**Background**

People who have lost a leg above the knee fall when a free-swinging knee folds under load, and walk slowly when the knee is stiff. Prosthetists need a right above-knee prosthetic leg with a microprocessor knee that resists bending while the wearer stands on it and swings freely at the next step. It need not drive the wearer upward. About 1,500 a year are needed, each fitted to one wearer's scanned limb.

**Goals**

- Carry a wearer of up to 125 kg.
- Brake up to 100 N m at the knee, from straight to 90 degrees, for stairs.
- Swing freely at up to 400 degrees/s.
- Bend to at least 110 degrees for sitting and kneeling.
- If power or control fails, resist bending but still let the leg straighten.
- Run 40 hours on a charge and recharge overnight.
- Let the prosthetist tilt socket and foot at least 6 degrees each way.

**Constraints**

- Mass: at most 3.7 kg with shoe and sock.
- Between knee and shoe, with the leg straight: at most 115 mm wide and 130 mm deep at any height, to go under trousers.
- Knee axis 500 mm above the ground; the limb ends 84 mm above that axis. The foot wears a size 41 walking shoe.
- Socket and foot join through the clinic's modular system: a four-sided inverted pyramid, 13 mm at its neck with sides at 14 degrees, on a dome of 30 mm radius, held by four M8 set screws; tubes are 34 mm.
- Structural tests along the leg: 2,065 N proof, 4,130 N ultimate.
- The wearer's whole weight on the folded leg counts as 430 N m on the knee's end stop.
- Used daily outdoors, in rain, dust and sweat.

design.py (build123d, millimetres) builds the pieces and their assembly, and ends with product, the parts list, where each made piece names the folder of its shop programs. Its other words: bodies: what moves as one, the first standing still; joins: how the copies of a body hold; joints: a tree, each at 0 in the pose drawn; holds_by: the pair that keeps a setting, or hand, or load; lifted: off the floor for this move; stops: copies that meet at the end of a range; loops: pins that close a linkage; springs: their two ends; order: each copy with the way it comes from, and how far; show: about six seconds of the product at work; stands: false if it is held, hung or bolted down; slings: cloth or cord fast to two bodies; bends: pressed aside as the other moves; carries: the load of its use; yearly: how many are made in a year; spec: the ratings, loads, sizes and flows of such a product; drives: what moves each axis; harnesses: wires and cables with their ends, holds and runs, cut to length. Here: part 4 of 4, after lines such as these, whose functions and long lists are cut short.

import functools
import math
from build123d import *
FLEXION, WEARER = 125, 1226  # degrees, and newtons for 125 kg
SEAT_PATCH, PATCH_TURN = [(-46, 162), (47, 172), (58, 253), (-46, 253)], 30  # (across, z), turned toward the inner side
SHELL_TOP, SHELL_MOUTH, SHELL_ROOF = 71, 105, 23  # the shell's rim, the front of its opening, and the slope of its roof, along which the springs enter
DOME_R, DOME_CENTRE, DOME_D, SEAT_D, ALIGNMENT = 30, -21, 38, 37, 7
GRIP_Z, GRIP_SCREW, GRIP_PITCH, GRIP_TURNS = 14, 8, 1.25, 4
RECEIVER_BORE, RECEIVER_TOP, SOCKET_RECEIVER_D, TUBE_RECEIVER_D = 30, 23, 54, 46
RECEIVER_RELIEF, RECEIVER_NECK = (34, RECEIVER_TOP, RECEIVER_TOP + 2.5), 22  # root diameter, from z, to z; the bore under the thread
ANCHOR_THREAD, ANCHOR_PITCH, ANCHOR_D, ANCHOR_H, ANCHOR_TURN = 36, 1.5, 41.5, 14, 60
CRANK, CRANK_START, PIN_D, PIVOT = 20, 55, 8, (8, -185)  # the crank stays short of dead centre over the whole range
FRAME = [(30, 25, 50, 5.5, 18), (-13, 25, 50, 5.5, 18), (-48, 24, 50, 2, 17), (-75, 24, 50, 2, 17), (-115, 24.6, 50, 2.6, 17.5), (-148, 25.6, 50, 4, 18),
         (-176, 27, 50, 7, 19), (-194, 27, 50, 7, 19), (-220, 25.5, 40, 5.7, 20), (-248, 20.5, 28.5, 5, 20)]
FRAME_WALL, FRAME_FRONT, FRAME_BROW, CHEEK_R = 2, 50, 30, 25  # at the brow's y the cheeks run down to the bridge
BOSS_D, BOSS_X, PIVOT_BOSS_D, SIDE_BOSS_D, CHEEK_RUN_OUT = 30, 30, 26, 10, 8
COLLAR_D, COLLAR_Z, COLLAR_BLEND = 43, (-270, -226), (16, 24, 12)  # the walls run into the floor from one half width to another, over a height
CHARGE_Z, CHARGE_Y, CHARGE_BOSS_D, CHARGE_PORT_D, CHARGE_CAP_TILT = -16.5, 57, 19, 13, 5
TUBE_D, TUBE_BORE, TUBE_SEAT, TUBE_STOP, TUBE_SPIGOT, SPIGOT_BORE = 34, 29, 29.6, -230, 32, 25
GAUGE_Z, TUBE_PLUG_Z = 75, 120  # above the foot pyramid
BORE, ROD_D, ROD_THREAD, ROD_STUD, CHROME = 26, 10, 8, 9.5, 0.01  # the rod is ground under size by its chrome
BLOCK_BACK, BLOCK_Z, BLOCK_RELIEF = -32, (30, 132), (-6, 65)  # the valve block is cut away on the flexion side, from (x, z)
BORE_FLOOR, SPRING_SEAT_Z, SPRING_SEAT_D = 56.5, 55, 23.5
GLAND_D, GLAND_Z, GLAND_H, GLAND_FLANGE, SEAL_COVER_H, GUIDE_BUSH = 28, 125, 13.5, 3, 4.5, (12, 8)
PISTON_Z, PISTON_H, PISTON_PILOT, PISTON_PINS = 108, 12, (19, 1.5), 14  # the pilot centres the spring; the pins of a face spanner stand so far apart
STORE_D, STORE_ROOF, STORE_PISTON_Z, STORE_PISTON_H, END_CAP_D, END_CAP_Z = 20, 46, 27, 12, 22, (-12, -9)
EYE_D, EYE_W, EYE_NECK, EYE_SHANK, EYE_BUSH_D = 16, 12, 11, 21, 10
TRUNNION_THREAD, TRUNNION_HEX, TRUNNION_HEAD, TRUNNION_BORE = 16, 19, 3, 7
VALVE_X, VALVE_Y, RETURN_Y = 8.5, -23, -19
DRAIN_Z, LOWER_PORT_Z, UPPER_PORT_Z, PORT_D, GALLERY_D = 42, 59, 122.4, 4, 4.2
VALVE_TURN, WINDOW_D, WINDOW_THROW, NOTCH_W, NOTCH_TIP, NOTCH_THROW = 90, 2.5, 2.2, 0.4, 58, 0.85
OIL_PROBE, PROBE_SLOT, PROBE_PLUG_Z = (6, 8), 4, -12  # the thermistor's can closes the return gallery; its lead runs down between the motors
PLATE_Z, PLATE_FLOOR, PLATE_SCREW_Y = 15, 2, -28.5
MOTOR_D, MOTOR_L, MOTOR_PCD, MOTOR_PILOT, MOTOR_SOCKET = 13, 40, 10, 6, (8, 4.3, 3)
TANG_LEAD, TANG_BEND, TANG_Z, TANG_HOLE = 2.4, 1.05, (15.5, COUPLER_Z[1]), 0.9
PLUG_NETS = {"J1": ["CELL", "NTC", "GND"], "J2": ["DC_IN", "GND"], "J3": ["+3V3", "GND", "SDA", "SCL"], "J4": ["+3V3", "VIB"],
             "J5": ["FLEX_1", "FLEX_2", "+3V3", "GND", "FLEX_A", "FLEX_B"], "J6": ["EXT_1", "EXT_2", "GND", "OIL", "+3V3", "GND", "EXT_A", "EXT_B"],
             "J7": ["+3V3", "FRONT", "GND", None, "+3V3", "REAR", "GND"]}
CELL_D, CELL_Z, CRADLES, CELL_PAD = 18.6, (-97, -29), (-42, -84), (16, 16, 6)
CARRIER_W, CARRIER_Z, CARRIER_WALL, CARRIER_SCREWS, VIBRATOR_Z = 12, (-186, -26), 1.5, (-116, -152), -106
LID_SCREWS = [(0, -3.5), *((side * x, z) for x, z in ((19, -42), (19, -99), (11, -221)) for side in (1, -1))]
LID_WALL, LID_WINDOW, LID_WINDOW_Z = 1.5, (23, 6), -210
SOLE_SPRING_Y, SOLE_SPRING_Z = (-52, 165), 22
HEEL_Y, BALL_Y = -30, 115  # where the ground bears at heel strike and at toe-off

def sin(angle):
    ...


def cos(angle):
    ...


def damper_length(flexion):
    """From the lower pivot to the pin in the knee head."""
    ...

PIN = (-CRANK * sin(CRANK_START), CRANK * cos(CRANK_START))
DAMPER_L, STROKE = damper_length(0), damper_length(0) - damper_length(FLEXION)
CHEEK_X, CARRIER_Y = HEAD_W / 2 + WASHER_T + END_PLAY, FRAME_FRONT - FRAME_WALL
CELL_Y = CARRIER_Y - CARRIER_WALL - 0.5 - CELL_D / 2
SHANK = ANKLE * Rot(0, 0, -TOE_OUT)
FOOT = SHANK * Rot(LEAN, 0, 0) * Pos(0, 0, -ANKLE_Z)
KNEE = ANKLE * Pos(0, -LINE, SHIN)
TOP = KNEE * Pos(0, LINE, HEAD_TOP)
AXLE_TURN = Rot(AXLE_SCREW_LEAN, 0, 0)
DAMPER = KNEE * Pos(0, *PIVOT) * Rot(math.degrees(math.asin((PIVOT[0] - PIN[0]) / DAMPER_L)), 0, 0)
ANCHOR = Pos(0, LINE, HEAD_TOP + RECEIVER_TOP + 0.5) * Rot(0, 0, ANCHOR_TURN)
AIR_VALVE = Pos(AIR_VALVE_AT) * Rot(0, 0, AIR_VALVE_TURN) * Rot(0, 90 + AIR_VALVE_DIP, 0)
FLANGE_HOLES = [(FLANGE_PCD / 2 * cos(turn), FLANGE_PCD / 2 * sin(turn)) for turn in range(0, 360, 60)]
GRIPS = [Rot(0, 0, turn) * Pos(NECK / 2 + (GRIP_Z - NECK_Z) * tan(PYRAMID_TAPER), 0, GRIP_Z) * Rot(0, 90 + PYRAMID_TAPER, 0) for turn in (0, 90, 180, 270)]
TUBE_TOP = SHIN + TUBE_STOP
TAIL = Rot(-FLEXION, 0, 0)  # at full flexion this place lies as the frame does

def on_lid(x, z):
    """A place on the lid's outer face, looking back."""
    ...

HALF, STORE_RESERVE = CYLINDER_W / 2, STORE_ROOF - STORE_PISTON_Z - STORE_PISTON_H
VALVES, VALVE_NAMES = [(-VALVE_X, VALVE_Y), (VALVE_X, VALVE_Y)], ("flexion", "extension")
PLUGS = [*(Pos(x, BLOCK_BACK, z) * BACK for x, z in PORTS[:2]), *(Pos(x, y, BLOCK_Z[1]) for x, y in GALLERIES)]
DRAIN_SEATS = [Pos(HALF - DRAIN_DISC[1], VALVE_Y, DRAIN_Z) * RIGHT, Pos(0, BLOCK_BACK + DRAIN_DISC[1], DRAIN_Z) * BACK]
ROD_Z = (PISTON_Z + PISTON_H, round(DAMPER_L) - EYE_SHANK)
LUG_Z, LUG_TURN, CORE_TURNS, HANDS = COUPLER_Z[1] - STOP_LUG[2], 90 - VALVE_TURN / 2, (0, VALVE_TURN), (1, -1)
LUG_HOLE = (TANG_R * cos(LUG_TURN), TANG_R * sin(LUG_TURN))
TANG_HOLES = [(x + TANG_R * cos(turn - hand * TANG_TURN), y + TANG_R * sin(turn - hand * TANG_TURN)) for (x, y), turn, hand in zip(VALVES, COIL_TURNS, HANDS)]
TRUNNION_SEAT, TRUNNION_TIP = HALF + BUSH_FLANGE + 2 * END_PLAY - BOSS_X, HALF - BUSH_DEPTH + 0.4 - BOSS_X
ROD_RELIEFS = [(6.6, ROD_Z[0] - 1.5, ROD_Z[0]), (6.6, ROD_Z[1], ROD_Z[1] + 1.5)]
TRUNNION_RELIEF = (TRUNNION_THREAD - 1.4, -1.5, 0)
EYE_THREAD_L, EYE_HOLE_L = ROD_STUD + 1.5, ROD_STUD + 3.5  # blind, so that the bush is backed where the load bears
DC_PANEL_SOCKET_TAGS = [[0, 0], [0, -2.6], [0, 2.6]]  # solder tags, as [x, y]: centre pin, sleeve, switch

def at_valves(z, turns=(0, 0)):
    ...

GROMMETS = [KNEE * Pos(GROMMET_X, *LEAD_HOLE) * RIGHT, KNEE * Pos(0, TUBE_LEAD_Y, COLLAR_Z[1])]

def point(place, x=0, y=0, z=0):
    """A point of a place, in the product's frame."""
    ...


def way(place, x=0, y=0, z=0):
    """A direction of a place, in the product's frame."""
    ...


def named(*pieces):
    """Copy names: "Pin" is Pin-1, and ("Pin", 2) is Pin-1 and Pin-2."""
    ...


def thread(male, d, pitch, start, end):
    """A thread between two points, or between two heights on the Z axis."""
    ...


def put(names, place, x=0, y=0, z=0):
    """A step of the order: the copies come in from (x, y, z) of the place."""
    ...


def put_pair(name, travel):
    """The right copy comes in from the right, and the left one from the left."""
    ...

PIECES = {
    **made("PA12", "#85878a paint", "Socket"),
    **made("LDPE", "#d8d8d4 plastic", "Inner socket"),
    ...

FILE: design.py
# Both ends of the rod, the trunnions, the foot's bolts and all set screws, cap screws, flange screws and motor screws are also threadlocked
THREADS = {
    "Anchor": [thread(False, ANCHOR_THREAD, ANCHOR_PITCH, 0, ANCHOR_H)],
    "Socket receiver": [thread(True, ANCHOR_THREAD, ANCHOR_PITCH, RECEIVER_RELIEF[2], RECEIVER_TOP + ANCHOR_H)],
    "Piston rod": [thread(True, ROD_THREAD, 1, ROD_RELIEFS[0][1], ROD_Z[0] - ROD_STUD), thread(True, ROD_THREAD, 1, ROD_RELIEFS[1][2], ROD_Z[1] + ROD_STUD)],
    "Piston": [thread(False, ROD_THREAD, 1, 0, PISTON_H)],
    "Rod eye": [thread(False, ROD_THREAD, 1, -EYE_SHANK, EYE_THREAD_L - EYE_SHANK)],
    "Trunnion": [thread(True, TRUNNION_THREAD, 1, TRUNNION_RELIEF[1], TRUNNION_SEAT)],
    "Frame": [thread(False, TRUNNION_THREAD, 1, (side * BOSS_X, *PIVOT), (side * (FRAME[6][1] - FRAME[6][3]), *PIVOT)) for side in (1, -1)],
}

BODIES = {
    "head": named("Knee head", "Dust shield", "Knee pyramid", "Pyramid pin", "Axle", "Axle screw", "Angle magnet", "Damper pin", ("Bearing needles", 2), ("Thrust washer", 2),
                  ("Knee seal", 2), ("Bumper", 2)),
    "thigh": named("Socket", "Inner socket", "Seat patch", "Knee flap", "Air valve", "Air button", "Air valve nut", "Air O-ring", "Anchor", "Anchor screw", "Anchor plate",
                   ("Flange sleeve", len(FLANGE_HOLES)), ("Flange screw", len(FLANGE_HOLES)), "Socket receiver"),
    "shin": named("Frame", ("Grommet", 2), ("Bearing cup", 2), "Extension pad", "Bearing cap", "Sensor cap", "Angle board", ("Board spacer", 2), ("Cap spacer", 2),
                  ("Cap screw", 4), "Carrier", "Main board", ("Board screw", 2), ("Carrier screw", 2), "Battery", "Vibrator", "Charge socket", "Charge contacts",
                  "Charge socket nut", "Electronics lid", "Lid gasket", "Lead seal", "Cell pad", ("Lid screw", len(LID_SCREWS)), "Sound vent", ("Trunnion", 2),
                  "Clamp screw", "Shin tube", "Tube pin", ("Strain gauge", 2), "Tube receiver", "Kneecap", "Charge cap", "Right cover", "Left cover", ("Side screw", 2),
                  "Cuff bolt", "Cuff nut", "Closure strip"),
    "foot": named("Foot pyramid", "Foot dowel", "Foot washer", "Foot nut", "Instep spring", "Sole spring", ("Spring bolt", 2), ("Bolt washer", 2), ("Spring nut", 2),
                  "Heel wedge", "Foot shell", "Sock", "Shoe upper", "Shoe sole"),
    **{f"{end} screw {k}": [f"{end.title()} alignment screw-{k}"] for end in ("socket", "foot") for k in (1, 2, 3, 4)},
    "cylinder": named("Cylinder", ("Trunnion bush", 2), ("Gallery plug", len(PLUGS)), ("Drain disc", 2), "Oil probe", "Check valve", "Floor check valve", "Relief valve",
                      "Extension spring", "Gland", "Guide bush", "Gland O-ring", "Rod seal", "Seal cover", "Wiper ring", "Gland circlip", "Accumulator spring", "End cap", "End circlip",
                      ("Valve sleeve", 2), ("Stem bush", 2), ("Core washer", 2), ("Stem O-ring", 2), "Closing spring", "Opening spring", "Motor plate", "Plate screw",
                      ("Valve motor", 2), ("Motor screw", 4), "Fill ball", "Fill screw", "Damper hood", ("Hood screw", 2)),
    "rod": named("Piston rod", "Piston", "Piston O-ring", "Piston ring", "Guide band", "Rod eye", "Eye bush"),
    "accumulator": named("Accumulator piston", "Accumulator O-ring"),
    "flexion core": ["Valve core-1", "Coupler-1", "Motor shaft-1"],
    "extension core": ["Valve core-2", "Coupler-2", "Motor shaft-2"],
}

ORDER = [
    {"group": "piston", "steps": [{"put": ["Piston-1"]}, put("Piston O-ring-1", DAMPER, z=12), put("Piston ring-1", DAMPER, z=12), put("Guide band-1", DAMPER, z=-12)]},
    {"group": "gland", "steps": [{"put": ["Gland-1"]}, put("Guide bush-1", DAMPER, z=-12), put("Gland O-ring-1", DAMPER, z=-10), put("Rod seal-1", DAMPER, z=12)]},
    {"group": "seal cover", "steps": [{"put": ["Seal cover-1"]}, put("Wiper ring-1", DAMPER, z=8)]},
    {"group": "rod", "steps": [{"put": ["Rod eye-1"]}, put("Eye bush-1", KNEE, x=20), put("Piston rod-1", DAMPER, z=-15), put("@seal cover", DAMPER, z=-40),
                               put("@gland", DAMPER, z=-35), put("@piston", DAMPER, z=-15)]},
    {"group": "accumulator", "steps": [{"put": ["Accumulator piston-1"]}, put("Accumulator O-ring-1", DAMPER, z=-10)]},
    *({"group": f"stem seal {k}", "steps": [{"put": [f"Stem bush-{k}"]}, put(f"Stem O-ring-{k}", DAMPER, z=5)]} for k in (1, 2)),
    *({"group": f"valve {k}", "steps": [{"put": [f"Valve sleeve-{k}"]}, *(put(name, DAMPER, z=-30) for name in (f"Valve core-{k}", f"Core washer-{k}", f"@stem seal {k}"))]}
      for k in (1, 2)),
    {"group": "motors", "steps": [{"put": ["Motor plate-1"]}, *(put([f"Valve motor-{k}", f"Motor shaft-{k}"], DAMPER, z=-15) for k in (1, 2)),
                                  put(named(("Motor screw", 4)), DAMPER, z=20), put(named("Closing spring", "Opening spring"), DAMPER, z=15), put(named(("Coupler", 2)), DAMPER, z=15)]},
    {"group": "damper", "steps": [
        {"put": ["Cylinder-1"]}, put("Check valve-1", DAMPER, z=-75), put("Floor check valve-1", DAMPER, z=105), put("Relief valve-1", DAMPER, z=105),
        *(put(f"Gallery plug-{k + 1}", DAMPER * place, z=50) for k, place in enumerate(PLUGS)), *(put(f"Drain disc-{k + 1}", DAMPER * place, z=6) for k, place in enumerate(DRAIN_SEATS)),
        put("Oil probe-1", DAMPER, z=-55), *put_pair("Trunnion bush", 12),
        put("@accumulator", DAMPER, z=-60), put("Accumulator spring-1", DAMPER, z=-55), put("End cap-1", DAMPER, z=-15), put("End circlip-1", DAMPER, z=-10),
        put("Extension spring-1", DAMPER, z=100), put("@rod", DAMPER, z=45), put("Gland circlip-1", DAMPER, z=70),
        put("@valve 1", DAMPER, z=-75), put("@valve 2", DAMPER, z=-75), put("@motors", DAMPER, z=-50), put("Plate screw-1", DAMPER, z=-65),
        put("Fill ball-1", DAMPER, y=-15), put("Fill screw-1", DAMPER, y=-10),
        put("Knee head-1", KNEE, y=35), put("Damper pin-1", KNEE, x=45), put("Knee pyramid-1", KNEE, z=20), put("Pyramid pin-1", KNEE, x=45), put("Dust shield-1", KNEE, y=-25),
        put(named(("Bumper", 2)), KNEE * TAIL, z=6), *put_pair("Thrust washer", 8), *put_pair("Knee seal", 8)]},
    {"group": "electronics", "steps": [{"put": ["Carrier-1"]}, put(["Battery-1", "Vibrator-1", "Main board-1"], KNEE, y=-25), put(named(("Board screw", 2)), KNEE, y=-15)]},
    {"group": "lid", "steps": [{"put": ["Electronics lid-1"]}, put(named("Lid gasket", "Cell pad"), KNEE, y=25), put(named("Sound vent", "Lead seal"), KNEE, y=-15)]},
    {"group": "sensor tube", "steps": [{"put": ["Shin tube-1"]}, put(named(("Strain gauge", 2)), SHANK, z=-65), put("Tube receiver-1", SHANK, z=-35), put("Tube pin-1", SHANK, x=42)]},
    {"group": "foot", "steps": [
        {"put": named("Instep spring", "Sole spring")}, put(named(("Spring bolt", 2)), FOOT, z=-28), put(named(("Bolt washer", 2)), FOOT, z=15), put(named(("Spring nut", 2)), FOOT, z=15),
        put("Foot pyramid-1", SHANK, z=30), put("Foot dowel-1", SHANK, z=-15), put("Foot washer-1", SHANK, z=-20), put("Foot nut-1", SHANK, z=-20), put("Heel wedge-1", FOOT, x=50),
        put("Foot shell-1", FOOT, y=200 * cos(SHELL_ROOF), z=-200 * sin(SHELL_ROOF))]},
    {"group": "anchor", "steps": [{"put": ["Anchor-1"]}, put("Socket receiver-1", KNEE, z=-20), put("Anchor screw-1", KNEE * ANCHOR, x=25)]},
    {"group": "socket", "steps": [
        {"put": ["Socket-1"]}, put("@anchor", KNEE, z=-15), put(named(("Flange sleeve", len(FLANGE_HOLES))), KNEE, z=280), put("Anchor plate-1", KNEE, z=280),
        put(named(("Flange screw", len(FLANGE_HOLES))), KNEE, z=280), put("Inner socket-1", KNEE, z=280),
        *({"put": names, "path": [way(KNEE * AIR_VALVE, z=-30), way(KNEE, z=280)]} for names in (named("Air O-ring"), named("Air valve", "Air button"))),
        put("Air valve nut-1", KNEE * AIR_VALVE, z=12),
        put("Seat patch-1", KNEE, x=-60 * sin(PATCH_TURN), y=-60 * cos(PATCH_TURN))]},
    {"put": ["Frame-1"]}, put("Grommet-1", KNEE, x=10), put("Grommet-2", KNEE, z=10),
    put(["Bearing cup-1", "Bearing needles-1"], KNEE, x=20), put(["Bearing cup-2", "Bearing needles-2"], KNEE, x=-20),
    put(["Charge socket-1", "Charge contacts-1"], KNEE, y=25), put("Charge socket nut-1", KNEE, y=-80), put("@electronics", KNEE, y=-80), put(named(("Carrier screw", 2)), KNEE, y=12),
    put("@lid", KNEE, y=-80), *(put(f"Lid screw-{k + 1}", KNEE * on_lid(*at), z=70) for k, at in enumerate(LID_SCREWS)),
    put("@sensor tube", KNEE, z=-45), put("Clamp screw-1", KNEE, x=30), put("Extension pad-1", KNEE, z=20),
    put("@damper", KNEE, y=-70), *put_pair("Trunnion", 25), put("Axle-1", KNEE, x=70),
    put("Axle screw-1", KNEE * AXLE_TURN, z=30), put("Damper hood-1", DAMPER, y=-25), put(named(("Hood screw", 2)), DAMPER, y=-12), put("Angle magnet-1", KNEE, x=10),
    put(named(("Board spacer", 2)), KNEE, x=10), put("Angle board-1", KNEE, x=10), put(named(("Cap spacer", 2)), KNEE, x=-10),
    put("Sensor cap-1", KNEE, x=15), put("Bearing cap-1", KNEE, x=-15), put(["Cap screw-1", "Cap screw-3"], KNEE, x=15), put(["Cap screw-2", "Cap screw-4"], KNEE, x=-15),
    put("@foot", SHANK, z=-25), *(put(f"Foot alignment screw-{k + 1}", SHANK * grip, z=18) for k, grip in enumerate(GRIPS)),
    put("@socket", KNEE, z=25), *(put(f"Socket alignment screw-{k + 1}", TOP * grip, z=25) for k, grip in enumerate(GRIPS)),
    put("Kneecap-1", KNEE, y=55), put("Charge cap-1", KNEE, y=12), put("Right cover-1", KNEE, x=60), put("Left cover-1", KNEE, x=-60), *put_pair("Side screw", 25),
    put("Cuff bolt-1", KNEE, x=45), put("Cuff nut-1", KNEE, x=-40), put("Closure strip-1", KNEE, y=-15), put("Knee flap-1", KNEE, y=70),
    {"put": ["Sock-1"], "in_place": "opened"}, put(named("Shoe upper", "Shoe sole"), FOOT, z=-150),
]


def end(copy, by, place, at, out, row, **more):
    return {"on": copy, "by": by, "at": point(place, *at), "out": way(place, *out), "row": way(place, *row), **more}


def hold(by, copy, place, *at, along=(0, 0, -1), **more):
    """Tape or a dab of glue on a lead."""
    return {"by": by, "on": copy, "at": point(place, *at), "along": way(place, *along), **more}


def harness(name, after, ref, ends, runs, size, colours, amps, holds=None, pins=None):
    """The leads of one unit, in one plug on the main board."""
    nets = [(pin, net) for pin, net in enumerate(PLUG_NETS[ref], 1) if net]
    pins = pins or [f"unit.{k + 1}" for k in range(len(nets))]
    return {"name": name, "after": after, "ends": {**ends, "plug": {"board": "Main board-1", "ref": ref}}, "holds": holds or {}, "runs": runs,
            "wires": [[net, far, f"plug.{pin}", f"{size} {colour}", load] for (pin, net), far, colour, load in zip(nets, pins, colours.split(), amps)]}


def through_lid(x):
    """The lid's seal grips a lead."""
    place = KNEE * on_lid(x, LID_WINDOW_Z)
    return {"lid": {"by": "Lead seal-1", "after": "@lid", "at": point(place, z=-1), "along": way(place, z=1)}}


def through_grommet(k):
    """A grommet grips a lead."""
    return {"grommet": {"by": f"Grommet-{k}", "at": point(GROMMETS[k - 1], z=-FRAME_WALL / 2), "along": way(GROMMETS[k - 1], z=1)}}


def motor_plug(k):
    """It goes into its motor from behind before the hood goes on."""
    return end(f"Valve motor-{k}", "JST SH 6", DAMPER, (*VALVES[k - 1], PLATE_Z - MOTOR_L - MOTOR_SOCKET[2] / 2), (0, -1, 0), (1, 0, 0), after="Axle screw-1",
               keyed="a red and a blue dot on plug and motor; the valves home in opposite senses, so the self-test finds a swap")


def probe_plug(mate, up, **more):
    """One of the oil probe's pair of plugs, between the motors."""
    return {"by": "PicoBlade 2", "at": point(DAMPER, 0, RETURN_Y + 1, PROBE_PLUG_Z), "out": way(DAMPER, z=up), "row": way(DAMPER, x=1), "mates": mate, "body": "cylinder", **more}


def tube_plug(mate, up, **more):
    """One of the pair of plugs in the shin tube."""
    return {"by": "PicoBlade 6", "at": point(SHANK, 0, 4, TUBE_PLUG_Z), "out": way(SHANK, z=up), "row": way(SHANK, x=1), "mates": mate, "body": "shin", **more}


# Electrics. There is no stop button: at low charge the processor warns; in reset or without power the bridges let go, and the springs make the knee stiff.
#   VBUS   5 V, 0.5 A    charge socket > harness Charge > J2 > fuse F2 > reverse diode D2 > clamp D3 > charger U3, which bears 30 V and reads the cell's thermistor
#   VBAT   3.7 V, 1 A    cell > harness Battery > J1 > fuse F1 > motor bridges Q3 to Q10 and regulator U4
#   +3V3   3.3 V, 0.15 A regulator U4 > processor U1, amplifier U5, radio U2, beeper, vibrator, sensors and encoders
#   Flexion motor and encoder: Q3, Q4, Q7, Q8, J5, harness Flexion motor. Extension motor and encoder: Q5, Q6, Q9, Q10, J6, harness Extension motor.
#   Knee angle: J3, harness Angle. Strain gauges: amplifier U5, J7, harnesses Tube and Gauges. Vibrator: Q2, J4, harness Vibrator.
#   Oil temperature: R4, J6, harnesses Extension motor and Oil probe. The processor narrows the valves as the oil thins, warns from 70 C,
#   and from 85 C leaves the knee stiff, so that it takes no more braking work, until it has cooled.
CELL_SIDE, GAUGE_R = CELL_D / 2 + 1.1, TUBE_BORE / 2 - 0.8
GAUGE_COLOURS = "red white black red green black"
TAG_PITCH = math.dist(*DC_PANEL_SOCKET_TAGS[:2])  # the charge lead is soldered to the tags of centre pin and sleeve; the switch's tag stays free
HARNESSES = [
    harness("Battery", "Battery-1", "J1", {"unit": end("Battery-1", "lead", KNEE, (2, CELL_Y - 5, CELL_Z[0]), (0, 0, -1), (1, 0, 0))},
            [["unit", 22, "plug"]], "AWG28 silicone", "red white black", (1, 0, 1)),
    harness("Charge", "@electronics", "J2",
            {"unit": end("Charge contacts-1", "solder", KNEE, (TAG_PITCH / 2, CHARGE_Y - 15.5, CHARGE_Z - 0.8), (0, 0, -1), (1, 0, 0), pitch=TAG_PITCH, after="Charge socket-1")},
            [["unit", 58, point(KNEE, -CELL_SIDE - 1, 40, -27), "cell", 48, "plug"]], "AWG28 silicone", "red black", (0.5, 0.5),
            {"cell": hold("tape", "Battery-1", KNEE, -CELL_SIDE, CELL_Y, sum(CELL_Z) / 2)}),
    harness("Angle", "@electronics", "J3", {"unit": {"board": "Angle board-1", "ref": "J1", "after": "Angle board-1", "fitted_in_place": True}},
            [["unit", 26, "cheek", 55, point(KNEE, 28, 28, -61), "grommet", 50, point(KNEE, 12, 32, -80), "plug"]],
            "AWG30 silicone", "red black blue yellow", (0.01, 0.01, 0, 0), {"cheek": hold("glue", "Frame-1", KNEE, 25.6, 6, -35), **through_grommet(1)}),
    harness("Vibrator", "Battery-1", "J4", {"unit": end("Vibrator-1", "lead", KNEE, (5, CARRIER_Y - 3, VIBRATOR_Z), (1, 0, 0), (0, 0, 1))},
            [["unit", 25, point(KNEE, 9, 38, -102), "plug"]], "AWG32 PTFE", "red blue", (0.07, 0.07)),
    harness("Flexion motor", "@electronics", "J5", {"unit": motor_plug(1)}, [["unit", 62, point(KNEE, -VALVE_X, -14, COLLAR_Z[1] + 3), "lid", 24, "plug"]],
            "AWG30 silicone", "red white blue black yellow green", (0.45, 0.45, 0.01, 0.01, 0, 0), through_lid(-VALVE_X)),
    harness("Extension motor", "@electronics", "J6", {"unit": motor_plug(2), "probe": probe_plug("Oil probe.pair", -1, after="@damper")},
            [["unit", 62, point(KNEE, VALVE_X, -14, COLLAR_Z[1] + 3), "lid", 24, "plug"], ["probe", 58, point(KNEE, 2, 0, -217), "lid"]],
            "AWG30 silicone", "red white brown orange blue black yellow green", (0.45, 0.45, 0, 0, 0.01, 0.01, 0, 0), through_lid(VALVE_X),
            "unit.1 unit.2 probe.1 probe.2 unit.3 unit.4 unit.5 unit.6".split()),
    {"name": "Oil probe", "after": "@motors",
     "ends": {"probe": end("Oil probe-1", "lead", DAMPER, (0, RETURN_Y, BLOCK_Z[0]), (0, 0, -1), (1, 0, 0)), "pair": probe_plug("Extension motor.probe", 1)},
     "runs": [["probe", 43, "pair"]], "wires": [[net, f"probe.{k}", f"pair.{k}", "AWG30 PTFE white", 0] for k, net in enumerate(PLUG_NETS["J6"][2:4], 1)]},
    # The pair of plugs comes out of the collar with the tube, so that the tube can be changed.
    harness("Tube", "@electronics", "J7", {"unit": tube_plug("Gauges.pair", 1, fitted_in_place=True)}, [["plug", 24, "lid", 25, "grommet", 60, "unit"]],
            "AWG32 silicone", GAUGE_COLOURS, [0.002] * 6, {**through_lid(0), **through_grommet(2)}),
    {"name": "Gauges", "after": "Strain gauge-2",
     "ends": {"pair": tube_plug("Tube.unit", -1),
              **{name: end(f"Strain gauge-{k}", "lead", SHANK, (0, y, GAUGE_Z + 8), (0, 0, 1), (1, 0, 0)) for k, name, y in ((1, "front", GAUGE_R), (2, "rear", -GAUGE_R))}},
     "holds": {"tube": hold("glue", "Shin tube-1", SHANK, 0, 0.4 - GAUGE_R, TUBE_TOP - 25)},
     "runs": [["pair", 55, "tube"], ["tube", 80, "front"], ["tube", 70, "rear"]],
     "wires": [[net, f"{'front' if k < 3 else 'rear'}.{k % 3 + 1}", f"pair.{k + 1}", f"AWG32 PTFE {colour}", 0.002]
               for k, (net, colour) in enumerate(zip(filter(None, PLUG_NETS["J7"]), GAUGE_COLOURS.split()))]},
]

def alignment(end, place, on, moves, receiver_body, pyramid_copy):
    """Once its four screws are backed out, a pyramid tilts on its dome or lifts out; tightened, they square it and lock it."""
    screws = [{"name": f"{end} screw {k}", "type": "screw", "on": receiver_body, "moves": f"{end} screw {k}", "at": point(place * grip, z=10), "axis": way(place * grip, z=1),
               "pitch": GRIP_PITCH, "range": [0, 360 * GRIP_TURNS]} for k, grip in enumerate(GRIPS, 1)]
    tilts = [-ALIGNMENT, ALIGNMENT]  # only the two tilts are settings; the turn is play that the screws take out as they square the faces
    return [{"name": f"{end} pyramid", "type": "ball", "on": on, "moves": moves, "at": point(place, z=DOME_CENTRE), "axis": way(place, z=1),
             "range": {"tilt": tilts, "lean": tilts, "turn": tilts}, "after": {screw["name"]: screw["range"][1] for screw in screws},
             "holds_by": [f"{end.title()} alignment screw-1", pyramid_copy], "lifted": True, "lifts_off": True}, *screws]


def pose(flexion, seconds):
    return {"move": {"knee": flexion, "accumulator": round((DAMPER_L - damper_length(flexion)) * (ROD_D / STORE_D) ** 2, 1)}, "seconds": seconds}


product = {
    "name": "Above-knee prosthetic leg with a microprocessor knee",
    "yearly": 1500,
    "pieces": {name: {**piece, "threads": THREADS[name]} if name in THREADS else piece for name, piece in PIECES.items()},
    "bodies": BODIES,
    "joins": [
        *([f"{a}-1", f"{b}-1", "glue"] for a, b in (("Seat patch", "Socket"), ("Knee flap", "Socket"), ("Angle magnet", "Axle"), ("Extension pad", "Frame"),
                                                    ("Tube receiver", "Shin tube"), ("Vibrator", "Carrier"), ("Heel wedge", "Sole spring"),
                                                    ("Dust shield", "Knee head"), ("Oil probe", "Cylinder"))),
        *([name, "Electronics lid-1", "glue"] for name in named("Sound vent", "Lid gasket", "Cell pad")),
        *([f"Strain gauge-{k}", "Shin tube-1", "glue"] for k in (1, 2)),
        *([f"Coupler-{k}", f"Motor shaft-{k}", "glue"] for k in (1, 2)),
        *([name, "Cylinder-1", "press"] for name in named(("Trunnion bush", 2), "Check valve", "Floor check valve", "Relief valve", ("Valve sleeve", 2))),
        *([f"Stem bush-{k}", f"Valve sleeve-{k}", "press"] for k in (1, 2)),
        # Plugs and discs slip in and are then spread until they bite into the wall
        *([name, "Cylinder-1", "press"] for name in named(("Gallery plug", len(PLUGS)), ("Drain disc", 2))),
        *([name, "Frame-1", "press"] for name in named(("Bearing cup", 2))),
        *([name, "Knee head-1", "press"] for name in named("Damper pin", "Knee pyramid", "Pyramid pin", ("Thrust washer", 2), ("Bumper", 2))),
        ["Pyramid pin-1", "Knee pyramid-1", "press"], ["Eye bush-1", "Rod eye-1", "press"], ["Guide bush-1", "Gland-1", "press"],
        ["Tube pin-1", "Tube receiver-1", "press"], ["Tube pin-1", "Shin tube-1", "press"],
        ["Frame-1", "Shin tube-1", "clamp"],  # slackened, this clamp sets toe-out and the anchor's sets the knee's rotation; both count as fixed
        ["Charge cap-1", "Kneecap-1", "snap"], ["Lead seal-1", "Electronics lid-1", "snap"], ["Foot shell-1", "Sole spring-1", "snap"],
        ["Closure strip-1", "Right cover-1", "snap"], ["Closure strip-1", "Left cover-1", "snap"],
    ],
    "joints": [
        *alignment("socket", TOP, "head", "thigh", "thigh", "Knee pyramid-1"),
        # The wearer's load moves the knee and the oil brakes it
        {"name": "knee", "type": "hinge", "on": "head", "moves": "shin", "at": point(KNEE), "axis": [-1, 0, 0], "range": [0, FLEXION], "holds_by": "load", "lifted": True},
        *alignment("foot", SHANK, "shin", "foot", "shin", "Foot pyramid-1"),
        {"name": "damper pivot", "type": "hinge", "on": "shin", "moves": "cylinder", "at": point(DAMPER), "axis": [1, 0, 0]},
        {"name": "piston", "type": "slide", "on": "cylinder", "moves": "rod", "at": point(DAMPER, z=GLAND_Z), "axis": way(DAMPER, z=-1), "range": [0, round(STROKE, 1)]},
        {"name": "accumulator", "type": "slide", "on": "cylinder", "moves": "accumulator", "at": point(DAMPER, z=STORE_PISTON_Z), "axis": way(DAMPER, z=-1),
         "range": [-STORE_RESERVE, round(STROKE * (ROD_D / STORE_D) ** 2, 1)], "holds_by": "load"},
        # As drawn, for stance, the flexion valve is shut and the extension valve wide open.
        *({"name": f"{name} valve", "type": "hinge", "on": "cylinder", "moves": f"{name} core", "at": point(DAMPER, *at, DRAIN_Z), "axis": way(DAMPER, z=hand),
           "range": [0, VALVE_TURN]} for name, at, hand in zip(VALVE_NAMES, VALVES, HANDS)),
    ],
    "loops": [{"between": ["rod", "head"], "at": point(KNEE, 0, *PIN), "axis": [1, 0, 0]}],
    "stops": [{"joint": "knee", "at": 0, "between": ["Knee head-1", "Extension pad-1"]}, {"joint": "knee", "at": FLEXION, "between": ["Bumper-1", "Frame-1"]},
              *({"joint": f"{name} valve", "at": angle, "between": [f"Coupler-{k}", "Motor plate-1"]} for k, name in enumerate(VALVE_NAMES, 1) for angle in (0, VALVE_TURN)),
              {"joint": "accumulator", "at": -STORE_RESERVE, "between": ["Accumulator piston-1", "Cylinder-1"]}],
    "springs": [{"copy": "Extension spring-1", "from": ["cylinder", point(DAMPER, z=SPRING_SEAT_Z)], "to": ["rod", point(DAMPER, z=PISTON_Z)]},
                {"copy": "Accumulator spring-1", "from": ["cylinder", point(DAMPER, z=END_CAP_Z[1])], "to": ["accumulator", point(DAMPER, z=STORE_PISTON_Z)]},
                *({"copy": copy, "from": ["cylinder", point(DAMPER, *hole, TANG_Z[0])], "to": [f"{name} core", point(core, *LUG_HOLE, TANG_Z[1])]}
                  for copy, name, hole, core in zip(named("Closing spring", "Opening spring"), VALVE_NAMES, TANG_HOLES, at_valves(0, CORE_TURNS)))],
    # The flap hangs over the kneecap and gives way to it.
    "bends": [["Knee flap-1", "Kneecap-1"]],
    "slings": [["Sock-1", "foot", "shin"]],  # the sock only clings to the cover by its cuff and stops nothing
    # The wearer swings the knee; the motors only set the valves, against the spring's 0.045 N m and 0.005 of friction at any load.
    "drives": [{"joint": f"{name} valve", "by": [f"Valve motor-{k}", f"Motor shaft-{k}"], "rated": 0.06, "peak": 0.12, "speed": 600} for k, name in enumerate(VALVE_NAMES, 1)],
    "harnesses": HARNESSES,
    "order": ORDER,
    "show": [{"move": {"flexion valve": 20}, "seconds": 0.2}, pose(15, 0.5), pose(0, 0.5), {"move": {"flexion valve": VALVE_TURN}, "seconds": 0.2}, pose(58, 0.6),
             {"move": {"flexion valve": 20, "extension valve": 45}, "seconds": 0.2}, pose(0, 0.6), pose(FLEXION, 1.7),
             {"move": {"flexion valve": 0, "extension valve": 0}, "seconds": 0.2}, pose(0, 1.4)],
    "stands": False,  # it hangs on the wearer's thigh
    "carries": [{"on": ["Sole spring-1"], "newtons": WEARER, "way": [0, 0, 1]}],
    "spec": {
        "grams": 3700,
        "volts": 3.7, "run_hours": 40,
        "flows": [{"of": "oil", "bar": 200, "in": point(DAMPER, x=7, z=z), "out": point(DAMPER, x=5, z=DRAIN_Z + 1.5), "open": {f"{name} valve": wide}}
                  for name, z, wide in (("flexion", LOWER_PORT_Z, VALVE_TURN), ("extension", UPPER_PORT_Z, 0))],
        # Proof load along the leg, the wearer on the heel and on the ball of the foot, and the damper's rating
        "loads": [{"on": "Foot pyramid-1", "newtons": 2065, "way": way(SHANK, z=1)},
                  *({"on": "Sole spring-1", "newtons": WEARER, "way": [0, 0, 1], "at": point(FOOT, 0, y, SOLE_SPRING_Z)} for y in (HEEL_Y, BALL_Y)),
                  {"in": "Cylinder-1", "bar": 200}],
    },
}
